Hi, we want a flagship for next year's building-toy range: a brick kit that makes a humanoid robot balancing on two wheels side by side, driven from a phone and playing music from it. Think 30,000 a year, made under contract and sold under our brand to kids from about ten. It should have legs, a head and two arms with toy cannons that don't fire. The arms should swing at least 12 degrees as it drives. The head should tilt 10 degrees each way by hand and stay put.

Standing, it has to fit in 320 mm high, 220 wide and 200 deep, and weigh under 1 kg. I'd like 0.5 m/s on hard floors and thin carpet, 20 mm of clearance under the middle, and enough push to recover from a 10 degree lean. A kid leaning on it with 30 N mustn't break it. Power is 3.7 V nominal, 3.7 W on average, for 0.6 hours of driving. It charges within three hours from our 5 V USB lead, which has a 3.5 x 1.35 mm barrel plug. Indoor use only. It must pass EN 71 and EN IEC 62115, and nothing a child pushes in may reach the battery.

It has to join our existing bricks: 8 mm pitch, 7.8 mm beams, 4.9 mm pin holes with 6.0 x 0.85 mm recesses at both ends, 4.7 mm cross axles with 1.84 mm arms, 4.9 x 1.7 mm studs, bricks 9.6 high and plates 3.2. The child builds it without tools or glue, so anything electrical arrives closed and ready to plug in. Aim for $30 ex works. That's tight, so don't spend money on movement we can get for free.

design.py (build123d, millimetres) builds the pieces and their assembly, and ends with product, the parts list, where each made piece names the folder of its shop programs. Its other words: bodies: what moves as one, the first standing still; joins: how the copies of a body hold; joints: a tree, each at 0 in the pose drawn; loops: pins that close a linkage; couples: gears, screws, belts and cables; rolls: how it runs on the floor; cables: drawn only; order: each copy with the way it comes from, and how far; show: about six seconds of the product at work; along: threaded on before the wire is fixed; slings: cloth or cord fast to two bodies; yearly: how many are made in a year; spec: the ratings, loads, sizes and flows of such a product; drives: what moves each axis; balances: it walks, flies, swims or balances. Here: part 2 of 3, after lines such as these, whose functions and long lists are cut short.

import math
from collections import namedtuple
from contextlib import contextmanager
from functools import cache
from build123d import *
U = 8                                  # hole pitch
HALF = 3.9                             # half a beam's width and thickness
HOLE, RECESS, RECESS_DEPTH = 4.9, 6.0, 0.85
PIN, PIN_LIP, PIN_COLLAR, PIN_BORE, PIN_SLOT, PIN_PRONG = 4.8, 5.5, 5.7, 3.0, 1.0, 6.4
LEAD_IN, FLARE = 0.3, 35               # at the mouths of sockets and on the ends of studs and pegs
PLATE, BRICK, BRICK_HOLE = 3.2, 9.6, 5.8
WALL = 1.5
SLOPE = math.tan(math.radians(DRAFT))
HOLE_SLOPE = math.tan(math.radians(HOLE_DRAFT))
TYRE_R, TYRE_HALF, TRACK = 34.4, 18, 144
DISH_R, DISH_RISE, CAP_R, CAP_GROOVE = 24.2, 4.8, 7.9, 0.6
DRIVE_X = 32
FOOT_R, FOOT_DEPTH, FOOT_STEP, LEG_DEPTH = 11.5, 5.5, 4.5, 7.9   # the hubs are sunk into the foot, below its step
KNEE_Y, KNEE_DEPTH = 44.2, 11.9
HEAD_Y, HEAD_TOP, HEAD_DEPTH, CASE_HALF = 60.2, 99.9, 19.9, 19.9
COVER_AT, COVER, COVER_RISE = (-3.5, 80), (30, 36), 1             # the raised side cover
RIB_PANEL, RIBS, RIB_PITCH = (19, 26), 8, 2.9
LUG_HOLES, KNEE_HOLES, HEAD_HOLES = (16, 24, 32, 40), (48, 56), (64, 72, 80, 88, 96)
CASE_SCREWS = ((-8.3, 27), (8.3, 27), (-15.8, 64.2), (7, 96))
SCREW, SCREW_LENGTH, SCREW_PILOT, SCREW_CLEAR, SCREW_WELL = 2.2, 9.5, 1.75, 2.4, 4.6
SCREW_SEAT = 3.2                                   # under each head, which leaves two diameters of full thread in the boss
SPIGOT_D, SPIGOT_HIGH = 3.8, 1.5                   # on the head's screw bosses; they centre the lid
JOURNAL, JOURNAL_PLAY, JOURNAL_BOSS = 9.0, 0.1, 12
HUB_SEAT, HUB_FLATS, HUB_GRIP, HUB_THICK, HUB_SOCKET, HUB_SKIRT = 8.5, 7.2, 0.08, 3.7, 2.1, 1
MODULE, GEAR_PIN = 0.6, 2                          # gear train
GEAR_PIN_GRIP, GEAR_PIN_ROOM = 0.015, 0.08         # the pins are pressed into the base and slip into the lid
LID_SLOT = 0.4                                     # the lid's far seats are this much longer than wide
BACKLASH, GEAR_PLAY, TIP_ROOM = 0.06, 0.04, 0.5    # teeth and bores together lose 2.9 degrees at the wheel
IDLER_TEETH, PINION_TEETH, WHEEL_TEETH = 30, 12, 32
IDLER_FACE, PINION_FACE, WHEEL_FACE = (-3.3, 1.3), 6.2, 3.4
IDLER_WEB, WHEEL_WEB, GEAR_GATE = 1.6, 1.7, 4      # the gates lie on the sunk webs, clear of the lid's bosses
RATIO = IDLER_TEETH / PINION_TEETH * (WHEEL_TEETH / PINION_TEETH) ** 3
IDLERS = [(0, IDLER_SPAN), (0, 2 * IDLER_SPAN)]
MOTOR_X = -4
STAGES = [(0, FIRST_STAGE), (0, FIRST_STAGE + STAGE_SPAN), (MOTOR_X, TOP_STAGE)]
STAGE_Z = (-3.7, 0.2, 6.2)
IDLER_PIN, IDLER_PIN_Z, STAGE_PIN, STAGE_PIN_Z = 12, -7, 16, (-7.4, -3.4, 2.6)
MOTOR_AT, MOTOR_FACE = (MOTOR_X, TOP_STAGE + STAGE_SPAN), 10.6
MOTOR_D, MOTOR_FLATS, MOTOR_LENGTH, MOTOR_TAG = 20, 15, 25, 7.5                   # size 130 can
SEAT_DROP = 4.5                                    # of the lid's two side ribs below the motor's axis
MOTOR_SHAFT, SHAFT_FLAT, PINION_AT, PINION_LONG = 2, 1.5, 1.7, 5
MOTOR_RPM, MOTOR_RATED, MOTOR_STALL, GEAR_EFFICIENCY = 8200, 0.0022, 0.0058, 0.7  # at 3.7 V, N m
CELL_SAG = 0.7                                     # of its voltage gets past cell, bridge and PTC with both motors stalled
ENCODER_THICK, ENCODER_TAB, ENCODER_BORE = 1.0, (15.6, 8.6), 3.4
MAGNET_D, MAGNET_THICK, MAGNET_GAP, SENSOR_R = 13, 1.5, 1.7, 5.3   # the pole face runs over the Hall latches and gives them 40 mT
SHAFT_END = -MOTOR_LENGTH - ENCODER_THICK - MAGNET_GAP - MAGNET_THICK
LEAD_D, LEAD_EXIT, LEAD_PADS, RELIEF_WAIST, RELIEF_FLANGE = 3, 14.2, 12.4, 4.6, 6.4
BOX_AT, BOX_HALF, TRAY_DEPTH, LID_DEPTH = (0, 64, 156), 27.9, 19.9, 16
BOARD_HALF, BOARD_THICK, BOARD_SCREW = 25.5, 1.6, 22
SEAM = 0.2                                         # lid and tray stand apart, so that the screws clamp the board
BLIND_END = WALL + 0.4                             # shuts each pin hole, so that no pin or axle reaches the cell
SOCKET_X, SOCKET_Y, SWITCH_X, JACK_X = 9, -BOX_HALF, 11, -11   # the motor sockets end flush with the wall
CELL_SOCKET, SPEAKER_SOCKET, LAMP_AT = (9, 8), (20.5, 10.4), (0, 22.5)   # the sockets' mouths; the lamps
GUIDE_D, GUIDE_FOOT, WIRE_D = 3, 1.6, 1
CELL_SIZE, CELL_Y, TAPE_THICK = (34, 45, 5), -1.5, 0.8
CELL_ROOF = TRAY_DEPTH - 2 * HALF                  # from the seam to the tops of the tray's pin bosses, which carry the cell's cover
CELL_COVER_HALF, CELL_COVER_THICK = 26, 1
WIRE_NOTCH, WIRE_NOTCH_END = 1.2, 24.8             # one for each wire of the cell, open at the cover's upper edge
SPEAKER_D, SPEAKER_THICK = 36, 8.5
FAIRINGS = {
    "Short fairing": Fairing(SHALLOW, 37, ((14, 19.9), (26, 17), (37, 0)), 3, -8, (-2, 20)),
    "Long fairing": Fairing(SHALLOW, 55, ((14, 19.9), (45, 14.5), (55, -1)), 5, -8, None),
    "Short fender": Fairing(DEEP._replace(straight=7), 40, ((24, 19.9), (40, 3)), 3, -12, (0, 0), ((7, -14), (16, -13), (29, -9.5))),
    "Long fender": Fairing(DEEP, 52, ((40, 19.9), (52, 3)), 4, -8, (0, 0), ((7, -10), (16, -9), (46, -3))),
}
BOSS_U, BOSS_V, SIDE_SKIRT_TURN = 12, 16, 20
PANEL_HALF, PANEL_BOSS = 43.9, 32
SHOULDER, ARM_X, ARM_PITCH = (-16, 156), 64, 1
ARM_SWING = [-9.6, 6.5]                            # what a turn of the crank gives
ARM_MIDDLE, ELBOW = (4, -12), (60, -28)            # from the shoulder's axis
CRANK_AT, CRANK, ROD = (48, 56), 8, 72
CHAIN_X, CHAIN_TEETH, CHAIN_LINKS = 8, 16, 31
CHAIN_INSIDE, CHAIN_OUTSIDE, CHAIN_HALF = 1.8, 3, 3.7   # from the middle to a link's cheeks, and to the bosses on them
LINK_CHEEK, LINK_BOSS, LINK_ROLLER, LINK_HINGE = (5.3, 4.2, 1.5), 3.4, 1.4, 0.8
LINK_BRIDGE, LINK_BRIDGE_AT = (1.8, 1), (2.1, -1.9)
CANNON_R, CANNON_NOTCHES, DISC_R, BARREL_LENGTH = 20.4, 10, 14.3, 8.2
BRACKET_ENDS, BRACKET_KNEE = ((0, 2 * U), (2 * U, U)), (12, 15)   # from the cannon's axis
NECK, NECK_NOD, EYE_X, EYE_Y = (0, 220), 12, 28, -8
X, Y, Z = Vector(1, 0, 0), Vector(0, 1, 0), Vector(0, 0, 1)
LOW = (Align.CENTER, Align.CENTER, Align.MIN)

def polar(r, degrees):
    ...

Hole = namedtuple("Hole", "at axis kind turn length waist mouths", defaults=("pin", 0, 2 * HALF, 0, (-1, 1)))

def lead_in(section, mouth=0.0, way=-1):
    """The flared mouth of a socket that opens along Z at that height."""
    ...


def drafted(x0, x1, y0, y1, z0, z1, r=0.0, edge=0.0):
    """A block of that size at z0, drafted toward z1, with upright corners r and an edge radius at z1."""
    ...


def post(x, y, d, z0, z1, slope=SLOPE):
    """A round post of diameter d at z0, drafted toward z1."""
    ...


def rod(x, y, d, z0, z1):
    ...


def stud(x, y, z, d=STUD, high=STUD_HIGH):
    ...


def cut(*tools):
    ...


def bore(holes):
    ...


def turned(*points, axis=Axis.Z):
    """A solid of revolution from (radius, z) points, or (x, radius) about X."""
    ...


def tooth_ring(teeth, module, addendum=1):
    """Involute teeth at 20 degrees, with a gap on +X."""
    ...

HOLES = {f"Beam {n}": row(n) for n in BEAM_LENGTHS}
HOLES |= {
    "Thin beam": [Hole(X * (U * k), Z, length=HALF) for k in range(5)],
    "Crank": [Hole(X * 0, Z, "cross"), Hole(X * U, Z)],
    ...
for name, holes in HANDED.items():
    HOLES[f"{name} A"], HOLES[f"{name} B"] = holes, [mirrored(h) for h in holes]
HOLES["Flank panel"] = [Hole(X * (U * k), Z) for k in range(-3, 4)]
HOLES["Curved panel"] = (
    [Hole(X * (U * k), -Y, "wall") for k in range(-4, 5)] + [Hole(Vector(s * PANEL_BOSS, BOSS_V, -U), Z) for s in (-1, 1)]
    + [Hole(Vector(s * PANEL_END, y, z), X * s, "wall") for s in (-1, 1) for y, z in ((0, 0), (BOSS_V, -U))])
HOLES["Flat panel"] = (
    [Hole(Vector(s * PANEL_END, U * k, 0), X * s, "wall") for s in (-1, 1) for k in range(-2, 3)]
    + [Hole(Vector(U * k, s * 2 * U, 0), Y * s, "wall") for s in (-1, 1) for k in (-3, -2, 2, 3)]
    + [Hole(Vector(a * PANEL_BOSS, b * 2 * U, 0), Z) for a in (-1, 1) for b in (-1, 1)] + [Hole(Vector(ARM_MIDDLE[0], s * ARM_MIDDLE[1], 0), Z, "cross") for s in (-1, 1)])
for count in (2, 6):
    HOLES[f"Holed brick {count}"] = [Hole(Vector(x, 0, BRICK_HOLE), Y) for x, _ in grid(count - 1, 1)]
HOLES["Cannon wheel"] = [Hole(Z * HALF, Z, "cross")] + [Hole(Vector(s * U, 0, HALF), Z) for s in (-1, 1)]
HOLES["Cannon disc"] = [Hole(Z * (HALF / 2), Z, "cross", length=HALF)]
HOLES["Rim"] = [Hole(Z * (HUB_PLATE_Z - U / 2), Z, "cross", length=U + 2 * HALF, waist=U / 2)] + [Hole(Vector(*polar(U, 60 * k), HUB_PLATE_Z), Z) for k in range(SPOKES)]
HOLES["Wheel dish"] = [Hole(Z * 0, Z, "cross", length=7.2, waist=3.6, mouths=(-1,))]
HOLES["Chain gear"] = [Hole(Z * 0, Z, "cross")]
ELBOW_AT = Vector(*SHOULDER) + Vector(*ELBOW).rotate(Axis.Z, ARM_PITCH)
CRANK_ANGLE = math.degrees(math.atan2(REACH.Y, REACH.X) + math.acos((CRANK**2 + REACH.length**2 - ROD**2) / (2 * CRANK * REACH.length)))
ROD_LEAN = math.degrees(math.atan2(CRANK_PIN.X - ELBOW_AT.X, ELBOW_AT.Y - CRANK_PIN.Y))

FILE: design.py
CHAIN_SPAN, CHAIN_SLOPE = math.hypot(*CRANK_AT), math.degrees(math.atan2(CRANK_AT[1], CRANK_AT[0]))
LINK_ANGLE = 2 * 360 / CHAIN_TEETH
CHAIN_R = 2 * CHAIN_SPAN / math.radians(CHAIN_LINKS * LINK_ANGLE - 360)
WHEEL_ANGLE = (CRANK_ANGLE - math.degrees(CHAIN_SPAN / CHAIN_R)) % LINK_ANGLE


def chain_links():
    """The place of each link: its roller on the pitch line, X along it. The wheel's gear is at the origin, the crank's on +X."""
    wrap, places = math.pi * CHAIN_R, []
    for k in range(CHAIN_LINKS):
        run = CHAIN_R * math.radians(CRANK_ANGLE - CHAIN_SLOPE + 90 + k * LINK_ANGLE)
        turn, run = divmod(run, wrap + CHAIN_SPAN)
        angle, straight = 180 * turn + math.degrees(min(run, wrap) / CHAIN_R), max(run - wrap, 0)
        places.append(Pos(0 if turn % 2 else CHAIN_SPAN, 0) * Rot(0, 0, angle) * Pos(straight, -CHAIN_R))
    return places


def make_chain():  # not single links that clip together, but one endless moulding whose links turn on film hinges
    with BuildSketch() as side:
        with Locations((CHAIN_SPAN / 2, 0)):
            SlotCenterToCenter(CHAIN_SPAN, 2 * CHAIN_R + LINK_HINGE)
            SlotCenterToCenter(CHAIN_SPAN, 2 * CHAIN_R - LINK_HINGE, mode=Mode.SUBTRACT)
        with Locations(chain_links()), Locations(((LINK_CHEEK[0] - LINK_CHEEK[1]) / 2, 0)):
            RectangleRounded(*LINK_CHEEK)
    with BuildSketch() as bosses, Locations(chain_links()):
        Circle(LINK_BOSS / 2)
    with BuildSketch() as rungs, Locations(chain_links()):
        Circle(LINK_ROLLER / 2)
        with Locations(LINK_BRIDGE_AT):
            RectangleRounded(*LINK_BRIDGE, 0.3)
    with BuildPart() as chain:
        extrude(rungs.sketch, CHAIN_OUTSIDE, both=True)
        for way in (-1, 1):
            extrude(Pos(0, 0, way * CHAIN_INSIDE) * side.sketch, CHAIN_OUTSIDE - CHAIN_INSIDE, dir=Z * way)
            extrude(Pos(0, 0, way * CHAIN_OUTSIDE) * bosses.sketch, CHAIN_HALF - CHAIN_OUTSIDE, dir=Z * way)
    return chain.part


# =====================================================================================================
# Drive unit: side is +1 for the lid and -1 for the base
# =====================================================================================================

def case_holes(side):
    return ([Hole(Vector(s * 2 * U, y, 0), Z) for s in (-1, 1) for y in LUG_HOLES if side < 0]
            + [Hole(Vector(s * 2 * U, y, side * (KNEE_DEPTH - HALF)), Z * side, "case") for s in (-1, 1) for y in KNEE_HOLES]
            + [Hole(Vector(2 * U, y, side * (HEAD_DEPTH - HALF)), Z * side, "case") for y in HEAD_HOLES])


HOLES["Drive lid"], HOLES["Drive base"] = case_holes(1), case_holes(-1)
HUB_AT, COVER_FACE = LEG_DEPTH + 0.2, HEAD_DEPTH + COVER_RISE
OUTPUT_HALF, HUB_EDGE = HUB_AT + HUB_SOCKET, FOOT_DEPTH + 0.3 - HUB_AT
HOLES["Output gear"] = [Hole(Z * 0, Z, "cross", length=2 * OUTPUT_HALF, waist=sum(IDLER_FACE) / 2, mouths=())]
HOLES["Drive hub"] = [Hole(Z * ((HUB_SOCKET + HUB_THICK) / 2), Z, "cross", length=HUB_THICK - HUB_SOCKET, mouths=(1,))]


def case_body(side, inset=0.0):
    """Foot and leg, knee, head and side cover; with an inset, the room inside."""
    wide, (x, y), (a, b) = CASE_HALF - inset, COVER_AT, (size / 2 - inset for size in COVER)
    with BuildPart() as body:
        add(drafted(inset - FOOT_R, FOOT_R - inset, inset - FOOT_R, HEAD_Y + U, 0, side * (LEG_DEPTH - inset), FOOT_R - inset - 0.01))
        add(drafted(-wide, wide, KNEE_Y + inset, HEAD_Y + 2 * U, 0, side * (KNEE_DEPTH - inset), max(3 - inset, 1)))
        add(drafted(-wide, wide, HEAD_Y + inset, HEAD_TOP - inset, 0, side * (HEAD_DEPTH - inset), max(3 - inset, 1), edge=0.5))
        add(drafted(x - a, x + a, y - b, y + b, side * (HEAD_DEPTH - inset), side * (COVER_FACE - inset), max(2.4 - inset, 1), edge=0.8))
    return body.part


def hub_recess(side):
    """Round the journal's boss, for the hub's skirt."""
    r = FOOT_R + 0.3
    with BuildPart() as recess:
        add(post(0, 0, 2 * r, side * FOOT_DEPTH, side * (LEG_DEPTH + 1), -SLOPE))
        add(drafted(-2 * r, 2 * r, -2 * r, FOOT_STEP, side * (LEG_DEPTH + 1), side * FOOT_DEPTH))
        cut(post(0, 0, JOURNAL_BOSS, side * FOOT_DEPTH, side * (LEG_DEPTH + 1)))
    return recess.part


def journal_bore(side):
    return post(0, 0, JOURNAL + JOURNAL_PLAY, IDLER_FACE[side > 0], side * (LEG_DEPTH + 1))


def gear_seats(side):
    """The faces that the idlers and the stage gears run against: (x, y, z)."""
    idlers = [(x, y, IDLER_FACE[side > 0] + side * 0.2) for x, y in IDLERS]
    return idlers + [(x, y, z - 0.2 if side < 0 else z + PINION_FACE + WHEEL_FACE + 0.2) for (x, y), z in zip(STAGES, STAGE_Z)]


def motor_outline(play=0.0):
    with BuildSketch() as outline:
        Circle(MOTOR_D / 2 + play)
        Rectangle(2 * MOTOR_D, MOTOR_FLATS + 2 * play, mode=Mode.INTERSECT)
    return outline.sketch


MOTOR_BACK = MOTOR_FACE - MOTOR_LENGTH - ENCODER_THICK


def case_fittings(side):
    """What stands inside a half: the journal, the bosses of pin holes, gear pins and screws, and the motor's cradle."""
    leg, knee, head = (side * (d - 1) for d in (LEG_DEPTH, KNEE_DEPTH, COVER_FACE))
    seats = gear_seats(side)
    idler = seats[0][2]
    (mx, my), r = MOTOR_AT, SCREW_WELL / 2 + (1.4 if side > 0 else 0.3)
    with BuildPart() as fittings:
        add([post(0, 0, JOURNAL_BOSS, leg, idler), post(0, 0, 2 * (FOOT_R + 0.3 + WALL), leg, side * (FOOT_DEPTH - WALL))])
        add([post(x, y, 4.5, leg, z) for x, y, z in seats[:2]] + [post(x, y, 4.9, head, z) for x, y, z in seats[2:]])
        add([drafted(s * (2 * U - HALF), s * 3 * U, KNEE_Y, HEAD_Y + 1, knee, side * (KNEE_DEPTH - 2 * HALF)) for s in (-1, 1)])
        add(drafted(2 * U - HALF, 3 * U, HEAD_Y, HEAD_TOP, head, side * (HEAD_DEPTH - 2 * HALF)))
        add([post(x, y, 4.7, leg, 0) for x, y in CASE_SCREWS[:2]])
        if side > 0:  # round the screws' heads, clear of the idlers
            add([post(x, y, 2 * r, leg, idler + 0.3) for x, y in CASE_SCREWS[:2]])
        (x0, y0), (x1, y1) = CASE_SCREWS[2:]
        add([drafted(x0 - U, x0 + r, y0 - r, y0 + r, head, 0, r - 0.1), drafted(x1 - r, x1 + r, y1 - r, y1 + U, head, 0, r - 0.1)])
        add(drafted(x0 - U, x0 + r, HEAD_Y, y0, head, side * (KNEE_DEPTH - 2 * HALF)))
    with BuildPart() as cradle:
        top = side * 4
        if side > 0:  # two ribs under the can's round sides and one over its flat keep the pinion in mesh
            add([drafted(mx + s * 7.5, mx + s * 12, my - SEAT_DROP - 1, my - SEAT_DROP + 1, head, top) for s in (-1, 1)])
            add(drafted(mx - 1, mx + 1, my + 6.3, HEAD_TOP, head, top))
            cut(Pos(mx, my, 0) * lead_in(motor_outline(0.05), top))
        else:
            add([drafted(mx + a * 5 - 1, mx + a * 5 + 1, my + b * 6.3, my + b * 11, head, top) for a in (-1, 1) for b in (-1, 1)])
        extrude(Pos(mx, my, MOTOR_BACK - 0.05) * motor_outline(0.05), MOTOR_FACE - MOTOR_BACK + 0.1, mode=Mode.SUBTRACT)
    return [*fittings.solids(), *cradle.solids()]


def screw_wells(places, top, floor=SCREW_SEAT):
    return [post(x, y, SCREW_WELL + 2 * SLOPE * (top + 0.5 - floor), top + 0.5, floor) for x, y in places]


def lead_notch():
    return Solid.make_cylinder(RELIEF_WAIST / 2, 4, Plane((LEAD_EXIT, HEAD_TOP - 3, 0), z_dir=Y))


def case_wells():
    return screw_wells(CASE_SCREWS[:2], LEG_DEPTH) + screw_wells(CASE_SCREWS[2:], COVER_FACE)


def lid_slot(x, y, wide, z0, z1, taper=0):
    """A seat that holds across the leg and is free along it, where the two halves shrink unequally."""
    with BuildPart() as slot:
        with BuildSketch(Plane.XY.offset(z0)):
            with Locations((x, y)):
                SlotCenterToCenter(LID_SLOT, wide, rotation=90)
        extrude(amount=z1 - z0, taper=taper)
    return slot.part


def make_drive_case(side):
    with BuildPart() as room:
        add(case_body(side, WALL))
        if side > 0:  # the first stage's wheel reaches from the knee into the leg
            add(post(*STAGES[0], MODULE * (WHEEL_TEETH + 2) + 2 * TIP_ROOM, LEG_DEPTH - WALL, 0, -SLOPE))
        cut(*case_fittings(side))
    with BuildPart() as case:
        add(case_body(side))
        for s in (-1, 1) if side < 0 else ():  # the lugs belong to the base, and locate the lid between them
            add(drafted(s * (FOOT_R - 1), s * CASE_HALF, LUG_HOLES[0] - HALF, KNEE_Y + 4, 0, -HALF, 3))
            add(drafted(s * (FOOT_R + 0.2), s * CASE_HALF, LUG_HOLES[0] - HALF, LUG_HOLES[-1] + HALF, 0, HALF, 3))
        cut(room.part, hub_recess(side))
        if side < 0:
            add(post(*STAGES[2], 4.9 - 2 * SLOPE * (COVER_FACE - 1), 0, STAGE_Z[2] - 0.2))
            add([stud(x, y, 0, SPIGOT_D, SPIGOT_HIGH) for x, y in CASE_SCREWS[2:]])
        bore(case_holes(side))
        cut(*[post(h.at.X, h.at.Y, PIN_LIP + 0.1, h.at.Z - side * (HALF - RECESS_DEPTH), 0, -HOLE_SLOPE) for h in case_holes(side) if h.kind == "case"])
        cut(journal_bore(side), lead_notch())
        fit = GEAR_PIN + (GEAR_PIN_ROOM if side > 0 else -GEAR_PIN_GRIP)
        spans = [(IDLER_PIN_Z, IDLER_PIN_Z + IDLER_PIN + 0.3)] * len(IDLERS) + [(z, z + STAGE_PIN + 0.2) for z in STAGE_PIN_Z]
        mouths = [(0, 0, gear_seats(side)[0][2], JOURNAL + JOURNAL_PLAY)]
        for (x, y, z), span in zip(gear_seats(side), spans):
            if side > 0 and y < HEAD_Y:  # the head's two pins stand on tall posts, and the lid holds them all round
                cut(lid_slot(x, y, fit, *span), lid_slot(x, y, fit + 2 * LEAD_IN, z, z + 2 * LEAD_IN, 45))
            else:
                cut(rod(x, y, fit, *span))
                mouths.append((x, y, z, fit))
        cut(*[post(x, y, d + 2 * LEAD_IN, z, z + side * 2 * LEAD_IN, 1) for x, y, z, d in mouths])
        if side > 0:
            cut(*case_wells(), *[post(x, y, SCREW_CLEAR + 0.1, 0, SCREW_SEAT, HOLE_SLOPE) for x, y in CASE_SCREWS])
            socket = SPIGOT_D + 0.1
            cut(rod(*CASE_SCREWS[2], socket, 0, SPIGOT_HIGH), lid_slot(*CASE_SCREWS[3], socket, 0, SPIGOT_HIGH))
        else:
            cut(*[post(x, y, SCREW_PILOT, 0, 1 - LEG_DEPTH, HOLE_SLOPE) for x, y in CASE_SCREWS[:2]])
            cut(*[post(x, y, SCREW_PILOT, SPIGOT_HIGH, -10, HOLE_SLOPE) for x, y in CASE_SCREWS[2:]])
        with BuildSketch(Plane.XY.offset(side * COVER_FACE)):  # the cover's ribbed panel
            with Locations(COVER_AT):
                RectangleRounded(*RIB_PANEL, 1.6)
                RectangleRounded(RIB_PANEL[0] - 2, RIB_PANEL[1] - 2, 0.6, mode=Mode.SUBTRACT)
                with GridLocations(0, RIB_PITCH, 1, RIBS):
                    SlotOverall(RIB_PANEL[0] - 5, 1.5)
        extrude(amount=0.5, both=True, mode=Mode.SUBTRACT)
    return case.part


def hub_seat(grip=0.0):
    with BuildSketch() as seat:
        Circle((HUB_SEAT - grip) / 2)
        Rectangle(HUB_FLATS - grip, 2 * HUB_SEAT, mode=Mode.INTERSECT)
    return seat.sketch


def lighten(inner, outer, z0, z1, web=IDLER_WEB):
    middle = (z0 + z1) / 2
    cut(*[turned((inner, z), (outer, z), (outer - 0.2, floor), (inner + 0.2, floor)) for z, floor in ((z0, middle - web / 2), (z1, middle + web / 2))])


def make_output_gear():
    low, high = IDLER_FACE
    with BuildPart() as gear:
        extrude(Pos(0, 0, low) * tooth_ring(IDLER_TEETH, MODULE), high - low, dir=Z)
        lighten(5.2, 6.9, low, high)
        for s, z in ((-1, low), (1, high)):
            add(post(0, 0, JOURNAL, z, s * HUB_AT))
        extrude(hub_seat(), OUTPUT_HALF, both=True)
        chamfer([edge for k in (0, -1) for edge in gear.edges().group_by(Axis.Z)[k]], LEAD_IN)
        bore(HOLES["Output gear"])
        cut(*[post(0, 0, 5.3, s * OUTPUT_HALF, s * 6) for s in (-1, 1)])
    return gear.part


def make_drive_hub():
    """Keyed on an end of the output gear; the two hubs hold the wheel's axle square."""
    with BuildPart() as hub:
        add(post(0, 0, 2 * FOOT_R, HUB_EDGE, HUB_THICK))
        cut(post(0, 0, 2 * (FOOT_R - HUB_SKIRT), HUB_EDGE, 0), lead_in(hub_seat(HUB_GRIP)))
        extrude(hub_seat(HUB_GRIP), HUB_SOCKET, mode=Mode.SUBTRACT)
        bore(HOLES["Drive hub"])
        cut(*[rod(*polar(U, 90 * k), PIN, 0, HUB_THICK) for k in range(4)])
    return hub.part


def gear_bore(length):
    """A running fit on the steel pin, which enters from below."""
    d = GEAR_PIN + GEAR_PLAY
    return [rod(0, 0, d, 0, length), post(0, 0, d + 2 * LEAD_IN, 0, 2 * LEAD_IN, 1)]


def make_idler():
    with BuildPart() as gear:
        extrude(tooth_ring(IDLER_TEETH, MODULE), IDLER_FACE[1] - IDLER_FACE[0], dir=Z)
        lighten(2.5, 6.9, 0, IDLER_FACE[1] - IDLER_FACE[0])
        cut(*gear_bore(IDLER_FACE[1] - IDLER_FACE[0]))
    return gear.part


def make_stage_gear():
    with BuildPart() as gear:
        extrude(tooth_ring(PINION_TEETH, MODULE), PINION_FACE + 0.5, dir=Z)
        extrude(Pos(0, 0, PINION_FACE) * tooth_ring(WHEEL_TEETH, MODULE), WHEEL_FACE, dir=Z)
        cut(turned((2.5, PINION_FACE + WHEEL_FACE), (7.5, PINION_FACE + WHEEL_FACE), (7.3, PINION_FACE + WHEEL_WEB), (2.7, PINION_FACE + WHEEL_WEB)))
        cut(*gear_bore(PINION_FACE + WHEEL_FACE))
    return gear.part


def flatted_shaft(grip=0.0):
    with BuildSketch() as section:
        Circle((MOTOR_SHAFT - grip) / 2)
        with Locations((SHAFT_FLAT - (MOTOR_SHAFT + grip) / 2, 0)):
            Rectangle(U, U, align=(Align.MAX, Align.CENTER), mode=Mode.INTERSECT)
    return section.sketch


def make_pinion():
    with BuildPart() as pinion:
        extrude(tooth_ring(PINION_TEETH, MODULE), PINION_LONG, dir=Z)
        extrude(flatted_shaft(0.04), PINION_LONG, mode=Mode.SUBTRACT)
        cut(lead_in(flatted_shaft(0.04)))
    return pinion.part


def make_gear_pin(length):
    with BuildPart() as pin:
        Cylinder(GEAR_PIN / 2, length, align=LOW)
        chamfer(pin.edges().filter_by(GeomType.CIRCLE), 0.2)
    return pin.part


def make_screw():
    length = SCREW_LENGTH
    with BuildPart() as screw:
        add(turned((0, -length), (0.2, -length), (SCREW / 2, 1.76 - length), (SCREW / 2, 0), (2.1, 0), (2.1, 1.06), (1.4, 1.83), (0, 1.83)))
        with Locations((0, 0, 1.83)):
            Box(2.2, 0.5, 2, mode=Mode.SUBTRACT)
            Box(0.5, 2.2, 2, mode=Mode.SUBTRACT)
    return screw.part


def make_motor():
    with BuildPart() as can:
        extrude(motor_outline(), -MOTOR_LENGTH)
        add([rod(0, 0, 6, 0, 1.5)] + [rod(s * MOTOR_TAG, 0, 1, -MOTOR_LENGTH, -MOTOR_LENGTH - 1.8) for s in (-1, 1)])
        Cylinder(MOTOR_SHAFT / 2 + 0.03, 3 * MOTOR_LENGTH, mode=Mode.SUBTRACT)
    return can.part


def make_motor_shaft():
    with BuildPart() as shaft:
        add(rod(0, 0, MOTOR_SHAFT, SHAFT_END, PINION_AT))
        extrude(Pos(0, 0, PINION_AT) * flatted_shaft(), PINION_LONG)
        chamfer([edge for k in (0, -1) for edge in shaft.edges().group_by(Axis.Z)[k]], LEAD_IN)
    return shaft.part


def make_magnet():
    with BuildPart() as magnet:
        Cylinder(MAGNET_D / 2, MAGNET_THICK, align=LOW)
        Cylinder(MOTOR_SHAFT / 2 + 0.02, U, mode=Mode.SUBTRACT)
    return magnet.part


def make_lead_relief():
    """Along X from the outside of the case, whose wall sits between its flanges."""
    bore_r, waist, flange = LEAD_D / 2 + 0.02, RELIEF_WAIST / 2, RELIEF_FLANGE / 2
    with BuildPart() as relief:
        add(turned((-WALL - 1.3, bore_r), (-WALL - 1.3, flange), (-WALL - 0.1, flange), (-WALL - 0.1, waist), (0.05, waist), (0.05, flange),
                   (0.8, flange), (0.8, bore_r), axis=Axis.X))
    return relief.part


def make_encoder_board():
    with BuildPart() as board:
        with BuildSketch():
            add(motor_outline())
            Rectangle(*ENCODER_TAB, align=(Align.MIN, Align.CENTER))
            Circle(ENCODER_BORE / 2, mode=Mode.SUBTRACT)
            with GridLocations(2 * MOTOR_TAG, 0, 2, 1):
                Circle(0.6, mode=Mode.SUBTRACT)
        extrude(amount=ENCODER_THICK)
    return board.part


# =====================================================================================================
# Control module
# =====================================================================================================

BOX_SCREWS = [(a * BOARD_SCREW, b * BOARD_SCREW) for a in (-1, 1) for b in (-1, 1)]
HOLES["Module tray"] = [Hole(Vector(s * 3 * U, y, TRAY_DEPTH - HALF), X * s, "wall") for s in (-1, 1) for y in (-2 * U, 2 * U)]
WAYS = {"Motor": 6, "Cell": 5, "Speaker": 2}                   # plugs and sockets of the PH series
LID_SEAT = SCREW_SEAT - BOARD_THICK - SEAM
PH_PITCH, SOCKET_DEEP, SOCKET_HIGH = 2, 7.6, 4.8               # JST SnB-PH-K
PLUG_IN, PLUG_OUT, PLUG_NOSE, PLUG_HIGH = 4.85, 2, 3.4, 4.5    # JST PHR-n: 6.85 long, of which its flange stays outside
PLUG_GRIP = (15, 7.5, 6.5)                                     # moulded over a motor plug's flange and lead
SOCKET_WIDE = {use: PH_PITCH * (ways - 1) + 3.9 for use, ways in WAYS.items()}
PORT_WIDE = SOCKET_WIDE["Motor"] + 0.8
SWITCH_SIZE, SWITCH_THROW, SWITCH_PINS, SWITCH_LUGS, JACK_SIZE = (8.6, 4.4, 4.7), 2, 2.3, 8.2, (6, 11, 5.2)


def box_body(depth, inset=0.0):
    return drafted(inset - BOX_HALF, BOX_HALF - inset, inset - BOX_HALF, BOX_HALF - inset, 0, depth - inset, 2.5 - inset, edge=0.5)


def port(x, wide, side, high):
    return drafted(x - wide / 2, x + wide / 2, side * (BOX_HALF - 2.2), side * (BOX_HALF + 2), 0, high)


def tray_notches():
    """Room under the motor sockets, which overhang the board."""
    return [port(s * SOCKET_X, PORT_WIDE, -1, 0.4) for s in (-1, 1)]


def make_module_tray():
    roof = TRAY_DEPTH - 1
    with BuildPart() as room:
        add(box_body(TRAY_DEPTH, WALL))
        cut(*[drafted(h.at.X - h.axis.X * (HALF + BLIND_END), h.at.X + h.axis.X * U, h.at.Y - HALF, h.at.Y + HALF, roof, h.at.Z - HALF) for h in HOLES["Module tray"]])
        cut(*[post(x, y, 5.1, roof, BOARD_THICK) for x, y in BOX_SCREWS])
    with BuildPart() as tray:
        add(box_body(TRAY_DEPTH))
        cut(room.part, *tray_notches(), *[post(x, y, SCREW_PILOT, BOARD_THICK, 12, HOLE_SLOPE) for x, y in BOX_SCREWS])
        bore(HOLES["Module tray"])
    return tray.part


def lid_notches():
    """Openings for both motor sockets, the switch's knob and the charging plug."""
    return [port(s * SOCKET_X, PORT_WIDE, -1, SOCKET_HIGH + 0.2) for s in (-1, 1)] + [port(SWITCH_X, 5.4, 1, 4), port(JACK_X, 6.4, 1, 5.8)]


def make_module_lid():
    roof = LID_DEPTH - WALL
    with BuildPart() as lid:
        add(box_body(LID_DEPTH))
        cut(box_body(LID_DEPTH, WALL), *lid_notches())
        add([post(x, y, SCREW_WELL + 2.6, roof + 0.5, -SEAM) for x, y in BOX_SCREWS])
        add(turned((SPEAKER_D / 2 + 0.05, roof), (SPEAKER_D / 2 + 1.2, roof), (SPEAKER_D / 2 + 1.2, roof - 2.5), (SPEAKER_D / 2 + 0.05, roof - 2.5)))
        cut(*screw_wells(BOX_SCREWS, LID_DEPTH, LID_SEAT), *[rod(x, y, SCREW_CLEAR, -SEAM, LID_SEAT) for x, y in BOX_SCREWS])
        cut(rod(*LAMP_AT, GUIDE_D + 0.1, roof, LID_DEPTH))
        with BuildSketch(Plane.XY.offset(roof)):
            for y in range(-12, 13, 3):
                with Locations((0, y)):
                    SlotOverall(2 * math.sqrt(15**2 - y * y), 1.4)
        extrude(amount=WALL, mode=Mode.SUBTRACT)
    return lid.part


def make_main_board():
    with BuildPart() as board:
        with BuildSketch():
            RectangleRounded(2 * BOARD_HALF, 2 * BOARD_HALF, 1)
            with Locations(BOX_SCREWS):
                Circle(SCREW_CLEAR / 2, mode=Mode.SUBTRACT)
            with Locations((SWITCH_X, BOARD_HALF - SWITCH_PINS)), GridLocations(SWITCH_LUGS, 0, 2, 1):
                Circle(0.75, mode=Mode.SUBTRACT)
        extrude(amount=BOARD_THICK)
    return board.part


def make_cell():
    with BuildPart() as cell:
        Box(*CELL_SIZE, align=LOW)
        fillet(cell.edges().filter_by(Axis.Y), 1.2)
    return cell.part


def make_cell_tape():
    with BuildPart() as tape:
        Box(CELL_SIZE[0] - 6, CELL_SIZE[1] - 6, TAPE_THICK, align=LOW)
    return tape.part


def make_cell_cover():
    """It shuts off the cell and the inner ends of the pin holes. Its sleeves round the screws' posts reach up to the board, which keeps it down."""
    half, high = CELL_COVER_HALF, CELL_ROOF - BOARD_THICK - 0.1
    with BuildPart() as cover:
        add(drafted(-half, half, -half, half, 0, CELL_COVER_THICK, 1))
        add([post(x, y, 7, 0, high) for x, y in BOX_SCREWS])
        cut(*[post(x, y, 5.1, 0, high) for x, y in BOX_SCREWS])
        with BuildSketch():
            with Locations((-CELL_SOCKET[0], WIRE_NOTCH_END + 2)), GridLocations(PH_PITCH, 0, WAYS["Cell"], 1):
                SlotOverall(4, WIRE_NOTCH, rotation=90)
        extrude(amount=CELL_COVER_THICK, mode=Mode.SUBTRACT)
    return cover.part


def make_speaker():
    r = SPEAKER_D / 2
    with BuildPart() as speaker:
        add(turned((0, 0), (9, 0), (9, 3.4), (r, 6), (r, SPEAKER_THICK), (r - 1.8, SPEAKER_THICK), (5, 5.5), (0, 6.8)))
    return speaker.part


def make_light_guide():
    """Along X from the lamps; its collar stops under the lid's roof."""
    roof, top = LID_DEPTH - WALL, LID_DEPTH
    with BuildPart() as guide:
        add(turned((GUIDE_FOOT, 0), (GUIDE_FOOT, GUIDE_D / 2), (roof - 1, GUIDE_D / 2), (roof - 1, 2.2), (roof, 2.2), (roof, GUIDE_D / 2),
                   (top - 0.3, GUIDE_D / 2), (top, GUIDE_D / 2 - 0.3), (top, 0), axis=Axis.X))
    return guide.part


def make_socket(use):
    """Its mouth lies at the origin and faces -Y; the slot keys the plug."""
    with BuildPart() as socket:
        Box(SOCKET_WIDE[use], SOCKET_DEEP, SOCKET_HIGH, align=(Align.CENTER, Align.MIN, Align.MIN))
        with Locations((0, 0, SOCKET_HIGH / 2)):
            Box(SOCKET_WIDE[use] - 1.54, 2 * PLUG_IN, PLUG_NOSE - 0.04, mode=Mode.SUBTRACT)
        with Locations((0, 0, SOCKET_HIGH)):
            Box(2.2, 2 * PLUG_IN, 2, mode=Mode.SUBTRACT)
    return socket.part


def make_plug(use):
    """Nose, key and flange; the owner holds a motor's plug by its grip."""
    with BuildPart() as plug:
        with Locations((0, PLUG_IN / 2, SOCKET_HIGH / 2)):
            Box(SOCKET_WIDE[use] - 1.5, PLUG_IN, PLUG_NOSE)
        chamfer(plug.edges().group_by(Axis.Y)[-1], LEAD_IN)
        with Locations((0, 0, SOCKET_HIGH / 2)):
            Box(2, PLUG_IN - LEAD_IN, PLUG_HIGH / 2, align=(Align.CENTER, Align.MIN, Align.MIN))
            Box(SOCKET_WIDE[use] - 0.1, PLUG_OUT, PLUG_HIGH, align=(Align.CENTER, Align.MAX, Align.CENTER))
        if use == "Motor":
            with BuildSketch(Plane((0, -0.5, SOCKET_HIGH / 2), x_dir=X, z_dir=-Y)):
                RectangleRounded(PLUG_GRIP[0], PLUG_GRIP[2], 1)
            extrude(amount=PLUG_GRIP[1] - 0.5)
    return plug.part

def make_switch():
    with BuildPart() as switch:
        Box(*SWITCH_SIZE, align=(Align.CENTER, Align.MAX, Align.MIN))
        with Locations((0, 0, 2.3)):
            Box(2.1 + SWITCH_THROW, 4, 2.1, mode=Mode.SUBTRACT)
    return switch.part


def make_switch_knob():
    with BuildPart() as knob:
        with Locations((0, 1.5, 2.3)):
            Box(2, 6.9, 2)
    return knob.part


def make_jack():
    """For a 3.5 x 1.35 barrel plug."""
    with BuildPart() as jack:
        Box(*JACK_SIZE, align=(Align.CENTER, Align.MAX, Align.MIN))
        with BuildSketch(Plane.XZ):
            with Locations((0, 2.7)):
                Circle(1.9)
                Circle(0.65, mode=Mode.SUBTRACT)
        extrude(amount=8, mode=Mode.SUBTRACT)
    return jack.part


# =====================================================================================================
# The build, step by step. Places are (x, y, height over the axle); s is +1 on the robot's left.
# A moulded piece is named by its shape and its colour.
# =====================================================================================================

Copy = namedtuple("Copy", "name piece place body")
COPIES, ORDER, JOINS, JOINTS, COUPLES, LOOPS, DRIVES, CABLES, SLINGS = [], [], [], [], [], [], [], [], []
ROBOT = Pos(0, 0, TYRE_R)
SIDES = {1: "left", -1: "right"}
bench = {"steps": ORDER, "body": "trunk", "frame": ROBOT}


def at(x, y, h, along=X, normal=Z):
    return Location(Plane((x, y, h), x_dir=along, z_dir=normal))


def world(x, y, h):
    return [round(v, 3) for v in (bench["frame"] * Pos(x, y, h)).position]


def heading(way):
    return [round(v, 4) for v in Plane(bench["frame"]).from_local_coords(way) - bench["frame"].position]


@contextmanager
def on(body=None, frame=Location()):
    before = bench["body"], bench["frame"]
    bench["body"], bench["frame"] = body or before[0], before[1] * frame
    yield
    bench["body"], bench["frame"] = before


@contextmanager
def group(name, come=None, travel=30):
    """What is built aside and then put on as one; without a name, what is put in one step."""
    before, steps = bench["steps"], []
    bench["steps"] = steps
    yield
    bench["steps"] = before
    before += [{"group": name, "steps": steps}] if name else []
    before.append({"put": [f"@{name}"] if name else [copy for step in steps for copy in step["put"]], **approach(come, travel)})


def approach(come, travel):
    return {"from": heading(come), "travel": travel} if come else {}


def put(piece, places, come=None, travel=20, join=(), **how):
    """One step; join lists (copy, kind) for the joins that aren't pins or axles in holes."""
    names = []
    for place in places if isinstance(places, list) else [places]:
        names.append(f"{piece}-{sum(c.piece == piece for c in COPIES) + 1}")
        COPIES.append(Copy(names[-1], piece, bench["frame"] * place, bench["body"]))
        JOINS.extend([names[-1], other, kind] for other, kind in join)
    bench["steps"].append({"put": names, **approach(come, travel), **how})
    return names if isinstance(places, list) else names[0]


def pegs(piece, points, way, come, travel=20):
    """Pins with their collars, or axles with their middles, at the points; way is where a pin's long or only leg points."""
    return put(piece, [at(*p, way, X if abs(way.Z) > 0.5 else Z) for p in points], come, travel)


def pins(points, come, colour="black"):
    return pegs(f"Pin {colour}", points, come, come, 10)


def bent(piece, corner, long, short, come=None, travel=20):
    return put(piece, at(*corner, long, long.cross(short)), come, travel)


def fairing(name, end, along, across, outward, come=None, travel=20):
    hand = "A" if outward.cross(along).dot(across) > 0 else "B"
    return put(f"{name} {hand} white", at(*end, along, outward), come, travel)


def hinge(name, parent, point, **more):
    JOINTS.append({"name": name, "type": "hinge", "on": parent, "moves": name, "at": world(*point), "axis": [1, 0, 0], **more})


def cable(d, finish, *way):
    CABLES.append({"d": d, "finish": finish, "through": [["trunk", world(*point), heading(direction.normalized())] for point, direction in way]})


def spun(x, y, h, angle, s=1):
    """A place on an axis along x."""
    return at(x, y, h, Vector(0, *polar(1, angle)), X * s)


def meshing(a, teeth_a, angle_a, b, teeth_b):
    """The angle at which the gear at b fits into the gear at a."""
    line = math.degrees(math.atan2(b[1] - a[1], b[0] - a[0]))
    return line + 180 - (180 - (line - angle_a) * teeth_a) / teeth_b


def drive_unit(s):
    """Motor, four spur stages and two idlers in a screwed case."""
    side = SIDES[s]
    wheel, rotor = f"{side} wheel", f"{side} rotor"
    with group(f"{side} drive"), on(frame=spun(s * DRIVE_X, 0, 0, 0)):
        base = put("Drive base slate", at(0, 0, 0))
        put("Idler pin", [at(x, y, IDLER_PIN_Z) for x, y in IDLERS], Z, join=[(base, "press")])
        put("Stage pin", [at(x, y, z) for (x, y), z in zip(STAGES, STAGE_PIN_Z)], Z, join=[(base, "press")])
        with on(wheel):
            output = put("Output gear natural", Rot(0, 0, WHEEL_ANGLE), Z, 30)
        last, joint, centre, teeth, angle = output, wheel, (0, 0), IDLER_TEETH, WHEEL_ANGLE
        train = [(f"idler {k + 1}", "Idler cream", p, IDLER_FACE[0], IDLER_TEETH, IDLER_TEETH) for k, p in enumerate(IDLERS)]
        train += [(f"stage {k + 1}", "Stage gear natural", p, z, PINION_TEETH, WHEEL_TEETH) for k, (p, z) in enumerate(zip(STAGES, STAGE_Z))]
        for name, piece, point, z, meets, passes in train:
            name, angle = f"{side} {name}", meshing(centre, teeth, angle, point, meets)
            with on(name):
                gear = put(piece, Pos(*point, z) * Rot(0, 0, angle), Z, 30)
            hinge(name, "trunk", (*point, z + 2))
            COUPLES.append({"follows": name, "drive": joint, "ratio": -teeth / meets, "between": [gear, last]})
            last, joint, centre, teeth = gear, name, point, passes
        with on(frame=Pos(*MOTOR_AT, MOTOR_FACE)):
            last_stage = bench["steps"].pop()  # it goes on after the motor, which it overhangs
            turn = Rot(0, 0, meshing(centre, teeth, angle, MOTOR_AT, PINION_TEETH))
            with group(f"{side} motor", Z, 40):
                with group(None):
                    can = put("Motor", at(0, 0, 0))
                    with on(rotor):
                        shaft = put("Motor shaft", turn)
                put("Encoder board", at(0, 0, -MOTOR_LENGTH, X, -Z), -Z, join=[(can, "solder")])
                with on(rotor):
                    put("Encoder magnet", at(0, 0, SHAFT_END), -Z, join=[(shaft, "glue")])
                    pinion = put("Pinion cream", Pos(0, 0, PINION_AT) * turn, Z, join=[(shaft, "press")])
            bench["steps"].append(last_stage)
            hinge(rotor, "trunk", (0, 0, -MOTOR_LENGTH / 2))
        COUPLES.append({"follows": rotor, "drive": joint, "ratio": -teeth / PINION_TEETH, "between": [pinion, last]})
        put("Lead relief", at(LEAD_EXIT, HEAD_TOP, 0, Y), Z)  # it comes on the motor's lead
        put("Drive lid slate", at(0, 0, 0), Z, 30)  # it takes the free ends of the gear pins
        put("Screw", [at(x, y, SCREW_SEAT) for x, y in CASE_SCREWS], Z, 30)
        with on(wheel):
            for way in (-1, 1):
                put("Drive hub red", at(0, 0, way * HUB_AT, Vector(*polar(1, WHEEL_ANGLE)), Z * way), Z * way, join=[(output, "press")])
    torque = RATIO * GEAR_EFFICIENCY
    DRIVES.append({"joint": wheel, "by": [can, shaft], "rated": round(MOTOR_RATED * torque, 3), "peak": round(CELL_SAG * MOTOR_STALL * torque, 3),
                   "speed": round(6 * MOTOR_RPM / RATIO), "brake": False})


def leg(s):
    """The drive with its axle, which enters the chain's lower gear, then the beams round its lugs, which tie it to the uprights."""
    out, wheel = X * s, f"{SIDES[s]} wheel"
    with group(f"{SIDES[s]} leg", out, 50):
        drive_unit(s)
        for k in (-1, 1):
            pegs("Long pin blue", [(s * 28, k * 2 * U, h) for h in LUG_HOLES[:2] + LUG_HOLES[3:] * (k > 0)], out, -out)
            pins([(s * 28, k * 2 * U, LUG_HOLES[2])], -out)
            bent("Bent beam 2x4 black", (s * 24, k * 2 * U, 16), Z, Y * k, -out)
        with on(wheel, Rot(WHEEL_ANGLE, 0, 0)):
            pegs("Axle 11 black", [(s * 48, 0, 0)], out, out, 50)
            put("Bush black", at(s * 16, 0, 0), -out)
    for k, colour, top in ((-1, "white", (s * 36, -2 * U, 40)), (1, "black", (s * 28, 3 * U, 40))):
        pegs("Long pin blue", [top], out, out)
        pegs("Axle 3 red", [(s * 32, k * 3 * U, 16)], out, out, 30)
        put(f"Beam 4 {colour}", at(s * 32, k * 3 * U, 16, Z, X), out)
        pins([(s * 36, k * 3 * U, 24)], out)
        for h in (16, 24, 40):
            put("Beam 2 black", at(s * 40, k * 2 * U, h, Y * k, X), out)
    hinge(wheel, "trunk", (s * DRIVE_X, 0, 0))


def leg_spacer():
    """It backs the heads of the drives against each other, so that the robot's weight can't splay the legs."""
    y, (low, high) = 2 * U, HEAD_HOLES[-2:]
    with group("leg spacer", -X, 10):
        put("Beam 2 black", at(0, y, low, Z, X))
        for s, h in ((1, low), (-1, high)):
            pegs("Long pin blue", [(s * 4, y, h)], X * s, X * s, 10)
        for s, h in ((1, high), (-1, low)):
            put("Beam 2 black", at(s * U, y, low, Z, X), X * s)
            pins([(s * 12, y, h)], X * s)


def chain_drive(s):
    """The chain is laid round both gears, and the upper one is pushed onto the crank shaft."""
    side, place = SIDES[s], spun(s * CHAIN_X, 0, 0, 0)
    with group(f"{side} chain", X * s, 30):
        with group(None):
            with on(f"{side} wheel", Rot(WHEEL_ANGLE, 0, 0)):
                lower = put("Chain gear black", place)
            with on(f"{side} crank", Pos(0, *CRANK_AT) * Rot(CRANK_ANGLE, 0, 0)):
                upper = put("Chain gear black", place)
        chain = put("Chain", spun(s * CHAIN_X, 0, 0, CHAIN_SLOPE), in_place="wound")
    COUPLES.append({"follows": f"{side} crank", "drive": f"{side} wheel", "between": [lower, upper], "belt": chain})


def crank_carrier():
    """Both crank shafts in three beams that tie the legs together."""
    y, h = CRANK_AT
    with group("crank carrier", -X, 10):
        put("Beam 7 black", at(-U, -24, h, Y, X))
        pegs("Long pin blue", [(-4, tie, h) for tie in (0, U, 16)], X, X, 10)
        put("Beam 7 black", at(0, U, h, Y, X), X)
        bent("Bent beam 2x4 white", (0, 0, h), -Z, -Y, X)
        put("Beam 7 black", at(U, -24, h, Y, X), X)
        pegs("Axle 3 black", [(0, -U, h)], X, X, 30)
        for s, side in SIDES.items():
            out = X * s
            pegs("Long pin blue", [(s * 12, tie, h) for tie in (-24, 24)], out, out, 10)
            with on(f"{side} crank", Pos(0, y, h) * Rot(CRANK_ANGLE, 0, 0)):
                pegs("Crank axle grey", [(s * 14, 0, 0)], out, out)
            chain_drive(s)
            put("Beam 11 black", at(s * 16, -24, h, Y, X), out)
            with on(f"{side} crank", Pos(0, y, h) * Rot(CRANK_ANGLE, 0, 0)):
                put("Crank black", spun(s * 24, 0, 0, 0), out)
                pegs("Smooth pin grey", [(s * 28, CRANK, 0)], out, out, 10)
            hinge(f"{side} crank", "trunk", (s * 16, y, h))
            pins([(s * 20, tie, h) for tie in (-16, 16)], out)


def lower_trunk():
    """Waist frame, front and rear frames, uprights, legs and chains."""
    put("Frame black", at(0, 0, 124, Y, Z))
    for y in (-24, 24):
        pegs("Short pin grey", [(x, y, 120) for x in (-16, 16)], Z, -Z, 10)
        put("Thin beam black", at(-16, y, 118), -Z)
        pegs("Short pin grey", [(x, y, 116) for x in (-U, U)], -Z, -Z, 10)
        put("Frame black", at(0, y, 88, Z, Y), -Z)
    for s in SIDES:
        out = X * s
        pins([(s * 20, y, h) for y in (-24, 24) for h in (72, 104)], out)
        for y, colour in ((-24, "white"), (24, "black")):
            put(f"Beam 11 {colour}", at(s * 24, y, 40, Z, X), out)
        if s > 0:
            crank_carrier()
        else:
            leg_spacer()
        pins([(s * 20, -24, KNEE_HOLES[0])], -out)  # the leg's front tie
        put("Beam 2 black", at(s * 16, -24, KNEE_HOLES[0], Y, X), -out, 8)
        pins([(s * 20, -16, KNEE_HOLES[0])], out)
        leg(s)


def module_leads(floor):
    """Each lies in a loop some 70 to 110 mm long, so that board and lid can be laid beside the tray and plugged there."""
    low, high, end = floor + TAPE_THICK + CELL_SIZE[2] / 2, -BOARD_THICK - SOCKET_HIGH / 2, CELL_Y + CELL_SIZE[1] / 2
    bend = 3.2 * WIRE_D
    over, (px, py) = high - 2 * bend, CELL_SOCKET
    for k, colour in enumerate(("red", "black", "red", "black", "yellow")):
        x = px + PH_PITCH * (k - 2)
        cable(WIRE_D, f"{colour} plastic", ((-x, end, low), Y), ((-x, end + 4.5, low + bend), Z), ((-x, end + 1, low + 2 * bend), -Y), ((-x, 4, over), -Y), ((0, 4 - x, over), X),
              ((x, 4, over), Y), ((x, py + 6, over), Y), ((x, py + 6 + bend, over + bend), Z), ((x, py + 6, high), -Y), ((x, py + PLUG_OUT, high), -Y))
    for k, colour in enumerate(("red", "black")):
        x, r, z = SPEAKER_SOCKET[0] + PH_PITCH * (0.5 - k), SPEAKER_D / 2 - 1 - 1.5 * k, SOCKET_HIGH + 2.5
        loop = [((*polar(r, -angle), z), Vector(*polar(1, -angle - 90))) for angle in (45, 90, 135, 180, 225, 270)]
        cable(WIRE_D, f"{colour} plastic", ((x, SPEAKER_SOCKET[1] - PLUG_OUT, SOCKET_HIGH / 2), -Y), ((x - 1, -1, z), -Y), *loop,
              ((*polar(0.75 * SPEAKER_D / 2, 45 + 15 * k), SEAM + LID_DEPTH - WALL - 3.8), Z))


def control_module():
    with group("module", -X, 20), on(frame=at(*BOX_AT, -X, Y)):
        tray = put("Module tray slate", at(0, 0, 0, X, -Z))
        floor = WALL - TRAY_DEPTH
        tape = put("Cell tape", at(0, CELL_Y, floor), Z, join=[(tray, "glue")])
        put("Cell", at(0, CELL_Y, floor + TAPE_THICK), Z, join=[(tape, "glue")])
        put("Cell cover slate", at(0, 0, -CELL_ROOF), Z)  # the board keeps it down
        cell_place, speaker_place = at(*CELL_SOCKET, -BOARD_THICK, X, -Z), at(*SPEAKER_SOCKET, 0)
        with group("board", Z):
            board = put("Main board", at(0, 0, -BOARD_THICK))
            sockets = put("Motor socket", [at(s * SOCKET_X, SOCKET_Y, 0) for s in (-1, 1)], Z, join=[(board, "solder")])
            cell_socket = put("Cell socket", cell_place, -Z, join=[(board, "solder")])
            speaker_socket = put("Speaker socket", speaker_place, Z, join=[(board, "solder")])
            put("Charging jack", at(JACK_X, BOARD_HALF, 0), Z, join=[(board, "solder")])
            with group(None, Z, 20):
                put("Switch", at(SWITCH_X, BOARD_HALF, 0), join=[(board, "solder")])
                with on("switch"):
                    put("Switch knob", at(SWITCH_X + SWITCH_THROW / 2, BOARD_HALF, 0))
            JOINTS.append({"name": "switch", "type": "slide", "on": "trunk", "moves": "switch", "at": world(SWITCH_X, BOARD_HALF, 2.3), "axis": heading(-X), "range": [0, SWITCH_THROW]})
            # The board lies beside the tray, underside up, for the cell's plug; the lid lies there for the speaker's.
            put("Cell plug", cell_place, Y, PLUG_IN + 0.1, join=[(cell_socket, "press")])  # a friction lock
        put("Speaker plug", speaker_place, -Y, PLUG_IN + 0.1, join=[(speaker_socket, "press")])  # a friction lock
        with group("module lid", Z), on(frame=Pos(0, 0, SEAM)):
            lid = put("Module lid slate", at(0, 0, 0))
            put("Light guide clear", at(*LAMP_AT, 0, Z, X), -Z, join=[(lid, "glue")])
            put("Speaker", at(0, 0, LID_DEPTH - WALL - SPEAKER_THICK), -Z, join=[(lid, "glue")])
        put("Screw", [at(x, y, SEAM + LID_SEAT) for x, y in BOX_SCREWS], Z, 30)
        module_leads(floor)
    return sockets


def motor_lead(s, socket):
    """From the encoder board out through the seam of the case, round the rear upright and up into the module."""
    x, bend = s * DRIVE_X, 3.5 * LEAD_D
    with on(frame=at(*BOX_AT, -X, Y)):
        put("Motor plug", at(-s * SOCKET_X, SOCKET_Y, 0), -Y, 8, join=[(socket, "press")])  # a friction lock
    y, h, run = BOX_AT[1] + SOCKET_HIGH / 2, BOX_AT[2] + SOCKET_Y - PLUG_GRIP[1], HEAD_TOP + 0.8 + bend
    pads = (x + MOTOR_FACE - MOTOR_LENGTH, MOTOR_X + LEAD_PADS, MOTOR_AT[1])
    cable(LEAD_D, "black plastic", (pads, Vector(x - pads[0], LEAD_EXIT - pads[1], 0)), ((x, LEAD_EXIT, HEAD_TOP - WALL - 1.3), Z), ((x, LEAD_EXIT, HEAD_TOP + 0.8), Z),
          ((x, LEAD_EXIT + bend, run), Y), ((x, 28, run), Y), ((s * 20, 46, h - 1.2 * bend), Y - X * s), ((s * SOCKET_X, y, h), Z))


def neck_tower():
    """The neck's post between two tee beams and two frames."""
    frames = {}
    with group("neck tower", -X, 20):
        put("Beam 5 black", at(0, NECK[0], 196, Z, X))
        pegs("Long pin blue", [(-4, NECK[0], h) for h in (196, 204, 228)], X, -X)
        for s in SIDES:
            bent("Tee beam black", (s * U, NECK[0], 188), Y, Z, X * s)
            pegs("Long pin blue", [(s * 12, y, 188) for y in (-16, 16)], X * s, X * s, 10)
            frames[s] = put("Frame black", at(s * 16, 0, 164, Z, X), X * s)
            pegs("Long pin blue", [(s * 20, y, h) for y, h in ((-16, 140), (-16, 172), (16, 140), (16, 156), (16, 172))], X * s, X * s, 10)
    return frames


def side_frame(s):
    pins([(s * 20, y, 124) for y in (-16, 16)], X * s)
    put("Frame black", at(s * 24, 0, 148, Z, X), X * s)


def side_beams(s):
    for h in (140, 156, 172):
        put("Beam 13 black", at(s * 32, -48, h, Y, X), X * s)


def module_pins(s):
    pins([(s * 28, 48, h) for h in (140, 172)], -X)


def upper_trunk(s):
    """What hangs on one side wall, and ties the chest's side beam to it."""
    out = X * s
    pins([(s * 36, 32, h) for h in (140, 156)], out, "grey")
    bent("Bent beam 3x5 black", (s * 40, 32, 124), Z, Y, out)
    pegs("Long pin blue", [(s * 28, -48, 156)], out, -out)
    pins([(s * 28, -48, 172)], -out)
    put("Cross block black", at(s * 24, -48, 156, Z, X), -out, 12)
    pins([(s * 36, -32, 156)], out)
    bent("Bent beam 2x4 grey", (s * 40, -56, 156), Y, -Z, out)
    pins([(s * 36, -56, 156)], -out)
    put("Beam 5 white", at(s * 32, -56, 148, Z, X), -out)
    pins([(s * 36, -56, h) for h in (164, 172)], out)
    put("Beam 3 white", at(s * 40, -56, 164, Y, X), out)
    put("Beam 1 black", at(s * 40, -56, 172, Y, X), out)
    pegs("Axle pin blue", [(s * 28, -56, 180)], out, -out, 10)
    put("Pin with eye black", at(s * 24, -56, 180, Z, X), -out, 10)
    fairing("Shoulder panel", (s * 24, 0, 188), Y, out, Z, out)
    pins([(s * 24, -52, 164)], -Y)
    pins([(s * 28, -24, h) for h in (112, 120)], out)
    fairing("Waist fairing", (s * 32, -24, 120), Y, out, Z, out)
    pins([(s * 36, y, 140) for y in (-24, U)], out)
    put("Flank panel white", at(s * 40, -U, 140, -Y * s, out), out)


def skirt():
    pins([(x, -28, 96) for x in (-16, 16)], -Y)
    with group("skirt", -Y):
        put("Beam 7 black", at(-24, -32, 96, X, Y))
        pins([(s * 24, -36, 96) for s in SIDES], -Y)
        with group("apron", -Y):
            put("Beam 7 black", at(0, -48, 56, Z, X))
            pegs("Long pin blue", [(-4, -48, h) for h in (64, 96)], X, -X)
            for s in SIDES:
                fairing("Long fairing", (s * U, -48, 108), -Z, X * s, -Y, X * s)
        for s in SIDES:
            pegs("Axle pin blue", [(s * U, -48, 108)], -Z, Z, 10)
            bent("Bent beam 2x4 black", (s * U, -40, 112), X * s, -Y, Z)
            pins([(s * 32, -40, 108)], -Z)
            with on(frame=Pos(s * 32, -40, 108) * Rot(0, 0, s * SIDE_SKIRT_TURN)):
                fairing("Short fairing", (0, 0, 0), -Z, X * s, -Y, -Z)


def belt():
    pins([(x, -28, 112) for x in (-16, 16)], -Y)
    with group("belt", -Y):
        plate = put("Belt plate black", at(0, -36, 120, X, -Y))
        for s in SIDES:
            JOINS.append([pegs("Stud pin grey", [(s * 16, -36, 120)], Y, Y, 10)[0], plate, "press"])
            put("Beam 2 black", at(s * 16, -32, 112, Z, Y), Y)
            put("Grille black", at(s * 16, -36 - PLATE, 120, X, -Y), -Y, join=[(plate, "press")])
        put("Buckle black", at(0, -36 - PLATE, 120, X, -Y), -Y, join=[(plate, "press")])


def chest():
    put("Beam 9 white", at(-32, -56, 188), Z)
    with group("belly", -Y):
        put("Beam 2 red", at(0, -56, 140, Z, X))
        pegs("Long pin blue", [(-4, -56, 140)], X, -X)
        fairing("Short fairing", (-4, -56, 140), -X, -Z, -Y, -X)
        depth, turn = FAIRINGS["Short fairing"].cross
        with on(frame=Pos(0, -56 - depth, 132) * Rot(turn, 0, 0)):
            pegs("Axle 3 black", [(0, 0, 0)], X, X, 30)
            put("Crank black", at(0, 0, 0, -Z, X), X)
        fairing("Short fairing", (4, -56, 140), X, -Z, -Y, X)
        put("Pin with eye black", [at(s * 16, -56, 148, -Z, X) for s in SIDES], Z, 10)
        pegs("Stud pin blue", [(s * 16, -52, 124) for s in SIDES], Y, -Y)
    pegs("Axle 11 black", [(0, -56, 148)], X, X, 100)
    with group("chest", -Y):
        put("End cross block black", at(0, -64, 164, Z, X))
        pegs("Long pin blue", [(-4, -64, h) for h in (172, 180)], X, -X)
        for s in SIDES:
            fairing("Short fairing", (s * U, -64, 152), Z, X * s, -Y, X * s)
        stud = pegs("Stud pin grey", [(0, -68, 164)], Y, -Y, 10)[0]
        plate = put("Round plate black", at(0, -68, 164, X, -Y), -Y, join=[(stud, "press")])
        put("Lens ruby", at(0, -68 - PLATE, 164, X, -Y), -Y, join=[(plate, "press")])


def fenders(s):
    """The upper fender is linked to the rear one; each group hangs on two pegs or more, so that it can't turn down onto the tyre."""
    out = X * s
    with group(f"{SIDES[s]} front fender", out, 40):
        fairing("Short fender", (s * 44, -16, 40), out, -Y, Z)
        pegs("Axle 4 black", [(s * 36, -24, 40)], out, -out, 10)
    pegs("Axle pin blue", [(s * 44, -16, 56)], -out, out, 10)
    pins([(s * 44, 16, 48)], out)
    with group(f"{SIDES[s]} upper fenders", out, 40):
        fairing("Long fender", (s * 44, -8, 56), out, -Y, Z)
        pegs("Long pin blue", [(s * x, -4, 56) for x in (56, 64, 80)], Y, Y, 10)
        put("Beam 7 black", at(s * 48, 0, 56, out, Y), Y)
        put("Beam 5 black", at(s * 64, U, 56, out, Y), Y)
        put("Beam 2 black", at(s * 56, U, 48, Z, Y), Y)
        pins([(s * 56, 12, 48)], Y)
        fairing("Short fender", (s * 44, 16, 48), out, Y, Z, Y)
        pegs("Axle 4 black", [(s * 36, 24, 48)], out, -out, 10)
    case = [c.name for c in COPIES if c.piece == ("Drive lid slate" if s > 0 else "Drive base slate")][s < 0]
    pegs("Stud pin blue", [(s * 52, 16, 72)], -out, out, 10)
    put("Hip hose grey", at(s * 52, 16, 88, out, -Y * s), out, join=[(case, "press")])


def wheel(s):
    out = X * s
    with on(f"{SIDES[s]} wheel", Rot(WHEEL_ANGLE, 0, 0)):
        put("Bush black", at(s * 48, 0, 0), out, 50)
        with group(f"{SIDES[s]} wheel", out, 40):
            rim = put("Rim black", spun(s * TRACK / 2, 0, 0, 0, s))
            tyre = put("Tyre black", spun(s * TRACK / 2, 0, 0, 0, s), out, 40, join=[(rim, "press")])  # stretched over the lips
        dish = put("Wheel dish white", spun(s * 88.3, 0, 0, 0, s), out)
        put("Hub cap red", spun(s * (88.3 + DISH_RISE), 0, 0, 0, s), out, join=[(dish, "press")])
    return tyre


def arm(s):
    """A flat panel inside and two curved ones outside, with the cannon in front and the elbow behind."""
    out, name = X * s, f"{SIDES[s]} arm"
    with on(name, Pos(0, *SHOULDER) * Rot(ARM_PITCH, 0, 0)):
        pegs("Axle 6 black", [(s * 28, 0, 0)], out, out, 50)
        put("Bush black", at(s * U, 0, 0), -out, 8)
        put("Bush black", at(s * 40, 0, 0), out)
        with on(frame=Pos(0, *ARM_MIDDLE)):
            put("Flat panel black", at(s * 48, 0, 0, -Y, -out), out)
            for k in (-1, 1):
                pegs("Long pin blue", [(s * 52, y, k * 16) for y in (-PANEL_BOSS, PANEL_BOSS)], out, out, 10)
                put("Beam 11 black", at(s * 56, -40, k * 16, Y, X), out)
            with group(f"{name} shell", out):
                put("Beam 11 red", at(s * 80, -40, 0, Y, Z))
                pegs("Long pin blue", [(s * 80, y, 4) for y in (-PANEL_BOSS, PANEL_BOSS)], -Z, Z)
                for k in (-1, 1):
                    put("Curved panel white", at(s * ARM_X, 0, k * 16, -Y * s * k, Z * k), Z * k)
                y, h = ELBOW[0] - ARM_MIDDLE[0], ELBOW[1] - ARM_MIDDLE[1]
                pins([(s * ARM_X, 44, h)], Y)  # in line with the rod, so that its push does not twist the bracket
                put("Crank black", at(s * 72, y - U, h, -out, Y), Y)
                put("Axle with eye black", at(s * 72, y, h, -Y, X), Y, 10)
                pegs("Smooth pin grey", [(s * 68, y, h)], out, -out, 10)
            pins([(s * 48, -44, 0)], -Y)
            pegs("Axle pin blue", [(s * 48, -44, U)], Y, -Y, 10)
            pegs("Stud pin blue", [(s * 48, -44, h) for h in (-16, 16)], Y, -Y, 10)
            bent("Bent beam 2x4 black", (s * 48, -48, 0), out, Z, -Y)
            for k in (-1, 1):
                pegs("Short pin black", [(s * (ARM_X + x), -44, k * h) for x, h in BRACKET_ENDS], Y, -Y, 10)
                bent("Bracket black", (s * ARM_X, -46, 0), out, Z * k, -Y)
            pins([(s * ARM_X + x, -52, 0) for x in (-U, U)], -Y)
            with on(frame=at(s * ARM_X, -52.1, 0, X, -Y)):
                put("Cannon wheel black", at(0, 0, 0), Z)
                pegs("Axle 2 black", [(0, 0, HALF)], Z, Z)
                disc = put("Cannon disc slate", at(0, 0, 2 * HALF), Z)
                for angle in (60, 180, 300):
                    under = disc
                    for k in (1, 2):
                        under = put("Barrel ruby", at(*polar(U, angle), 3 * HALF + k * BARREL_LENGTH, X, -Z), Z, 10, join=[(under, "press")])
        hinge(name, "trunk", (s * 28, 0, 0), range=ARM_SWING)


def push_rod(s):
    """From the elbow down and inward to the crank."""
    out, name, slant = X * s, f"{SIDES[s]} rod", Vector(s, 0, 1).normalized()
    with on(name, Pos(0, ELBOW_AT.X, ELBOW_AT.Y) * Rot(ROD_LEAN, 0, 0)):
        with group(name, out, 10):
            end = put("Rod end grey", at(s * ARM_X, 0, 0, -Z, X))
            put("Angle connector grey", at(s * ARM_X, 0, -16, -slant, Y * s), -Z, 10, join=[(end, "press")])
            put("Axle 4 grey", at(s * 48, 0, -32, slant, Y), -slant, 10)
            knee = put("Angle connector grey", at(s * 32, 0, 24 - ROD, slant, Y * s), -slant, 10)
            put("Axle joiner grey", at(s * 32, 0, 12 - ROD, Z, X), -Z, 10, join=[(knee, "press")])
            put("Axle with eye grey", at(s * 32, 0, -ROD, Z, X), -Z, 10)
        hinge(name, f"{SIDES[s]} crank", (s * 32, 0, -ROD))
        LOOPS.append({"between": [name, f"{SIDES[s]} arm"], "at": world(s * ARM_X, 0, 0), "axis": [1, 0, 0]})
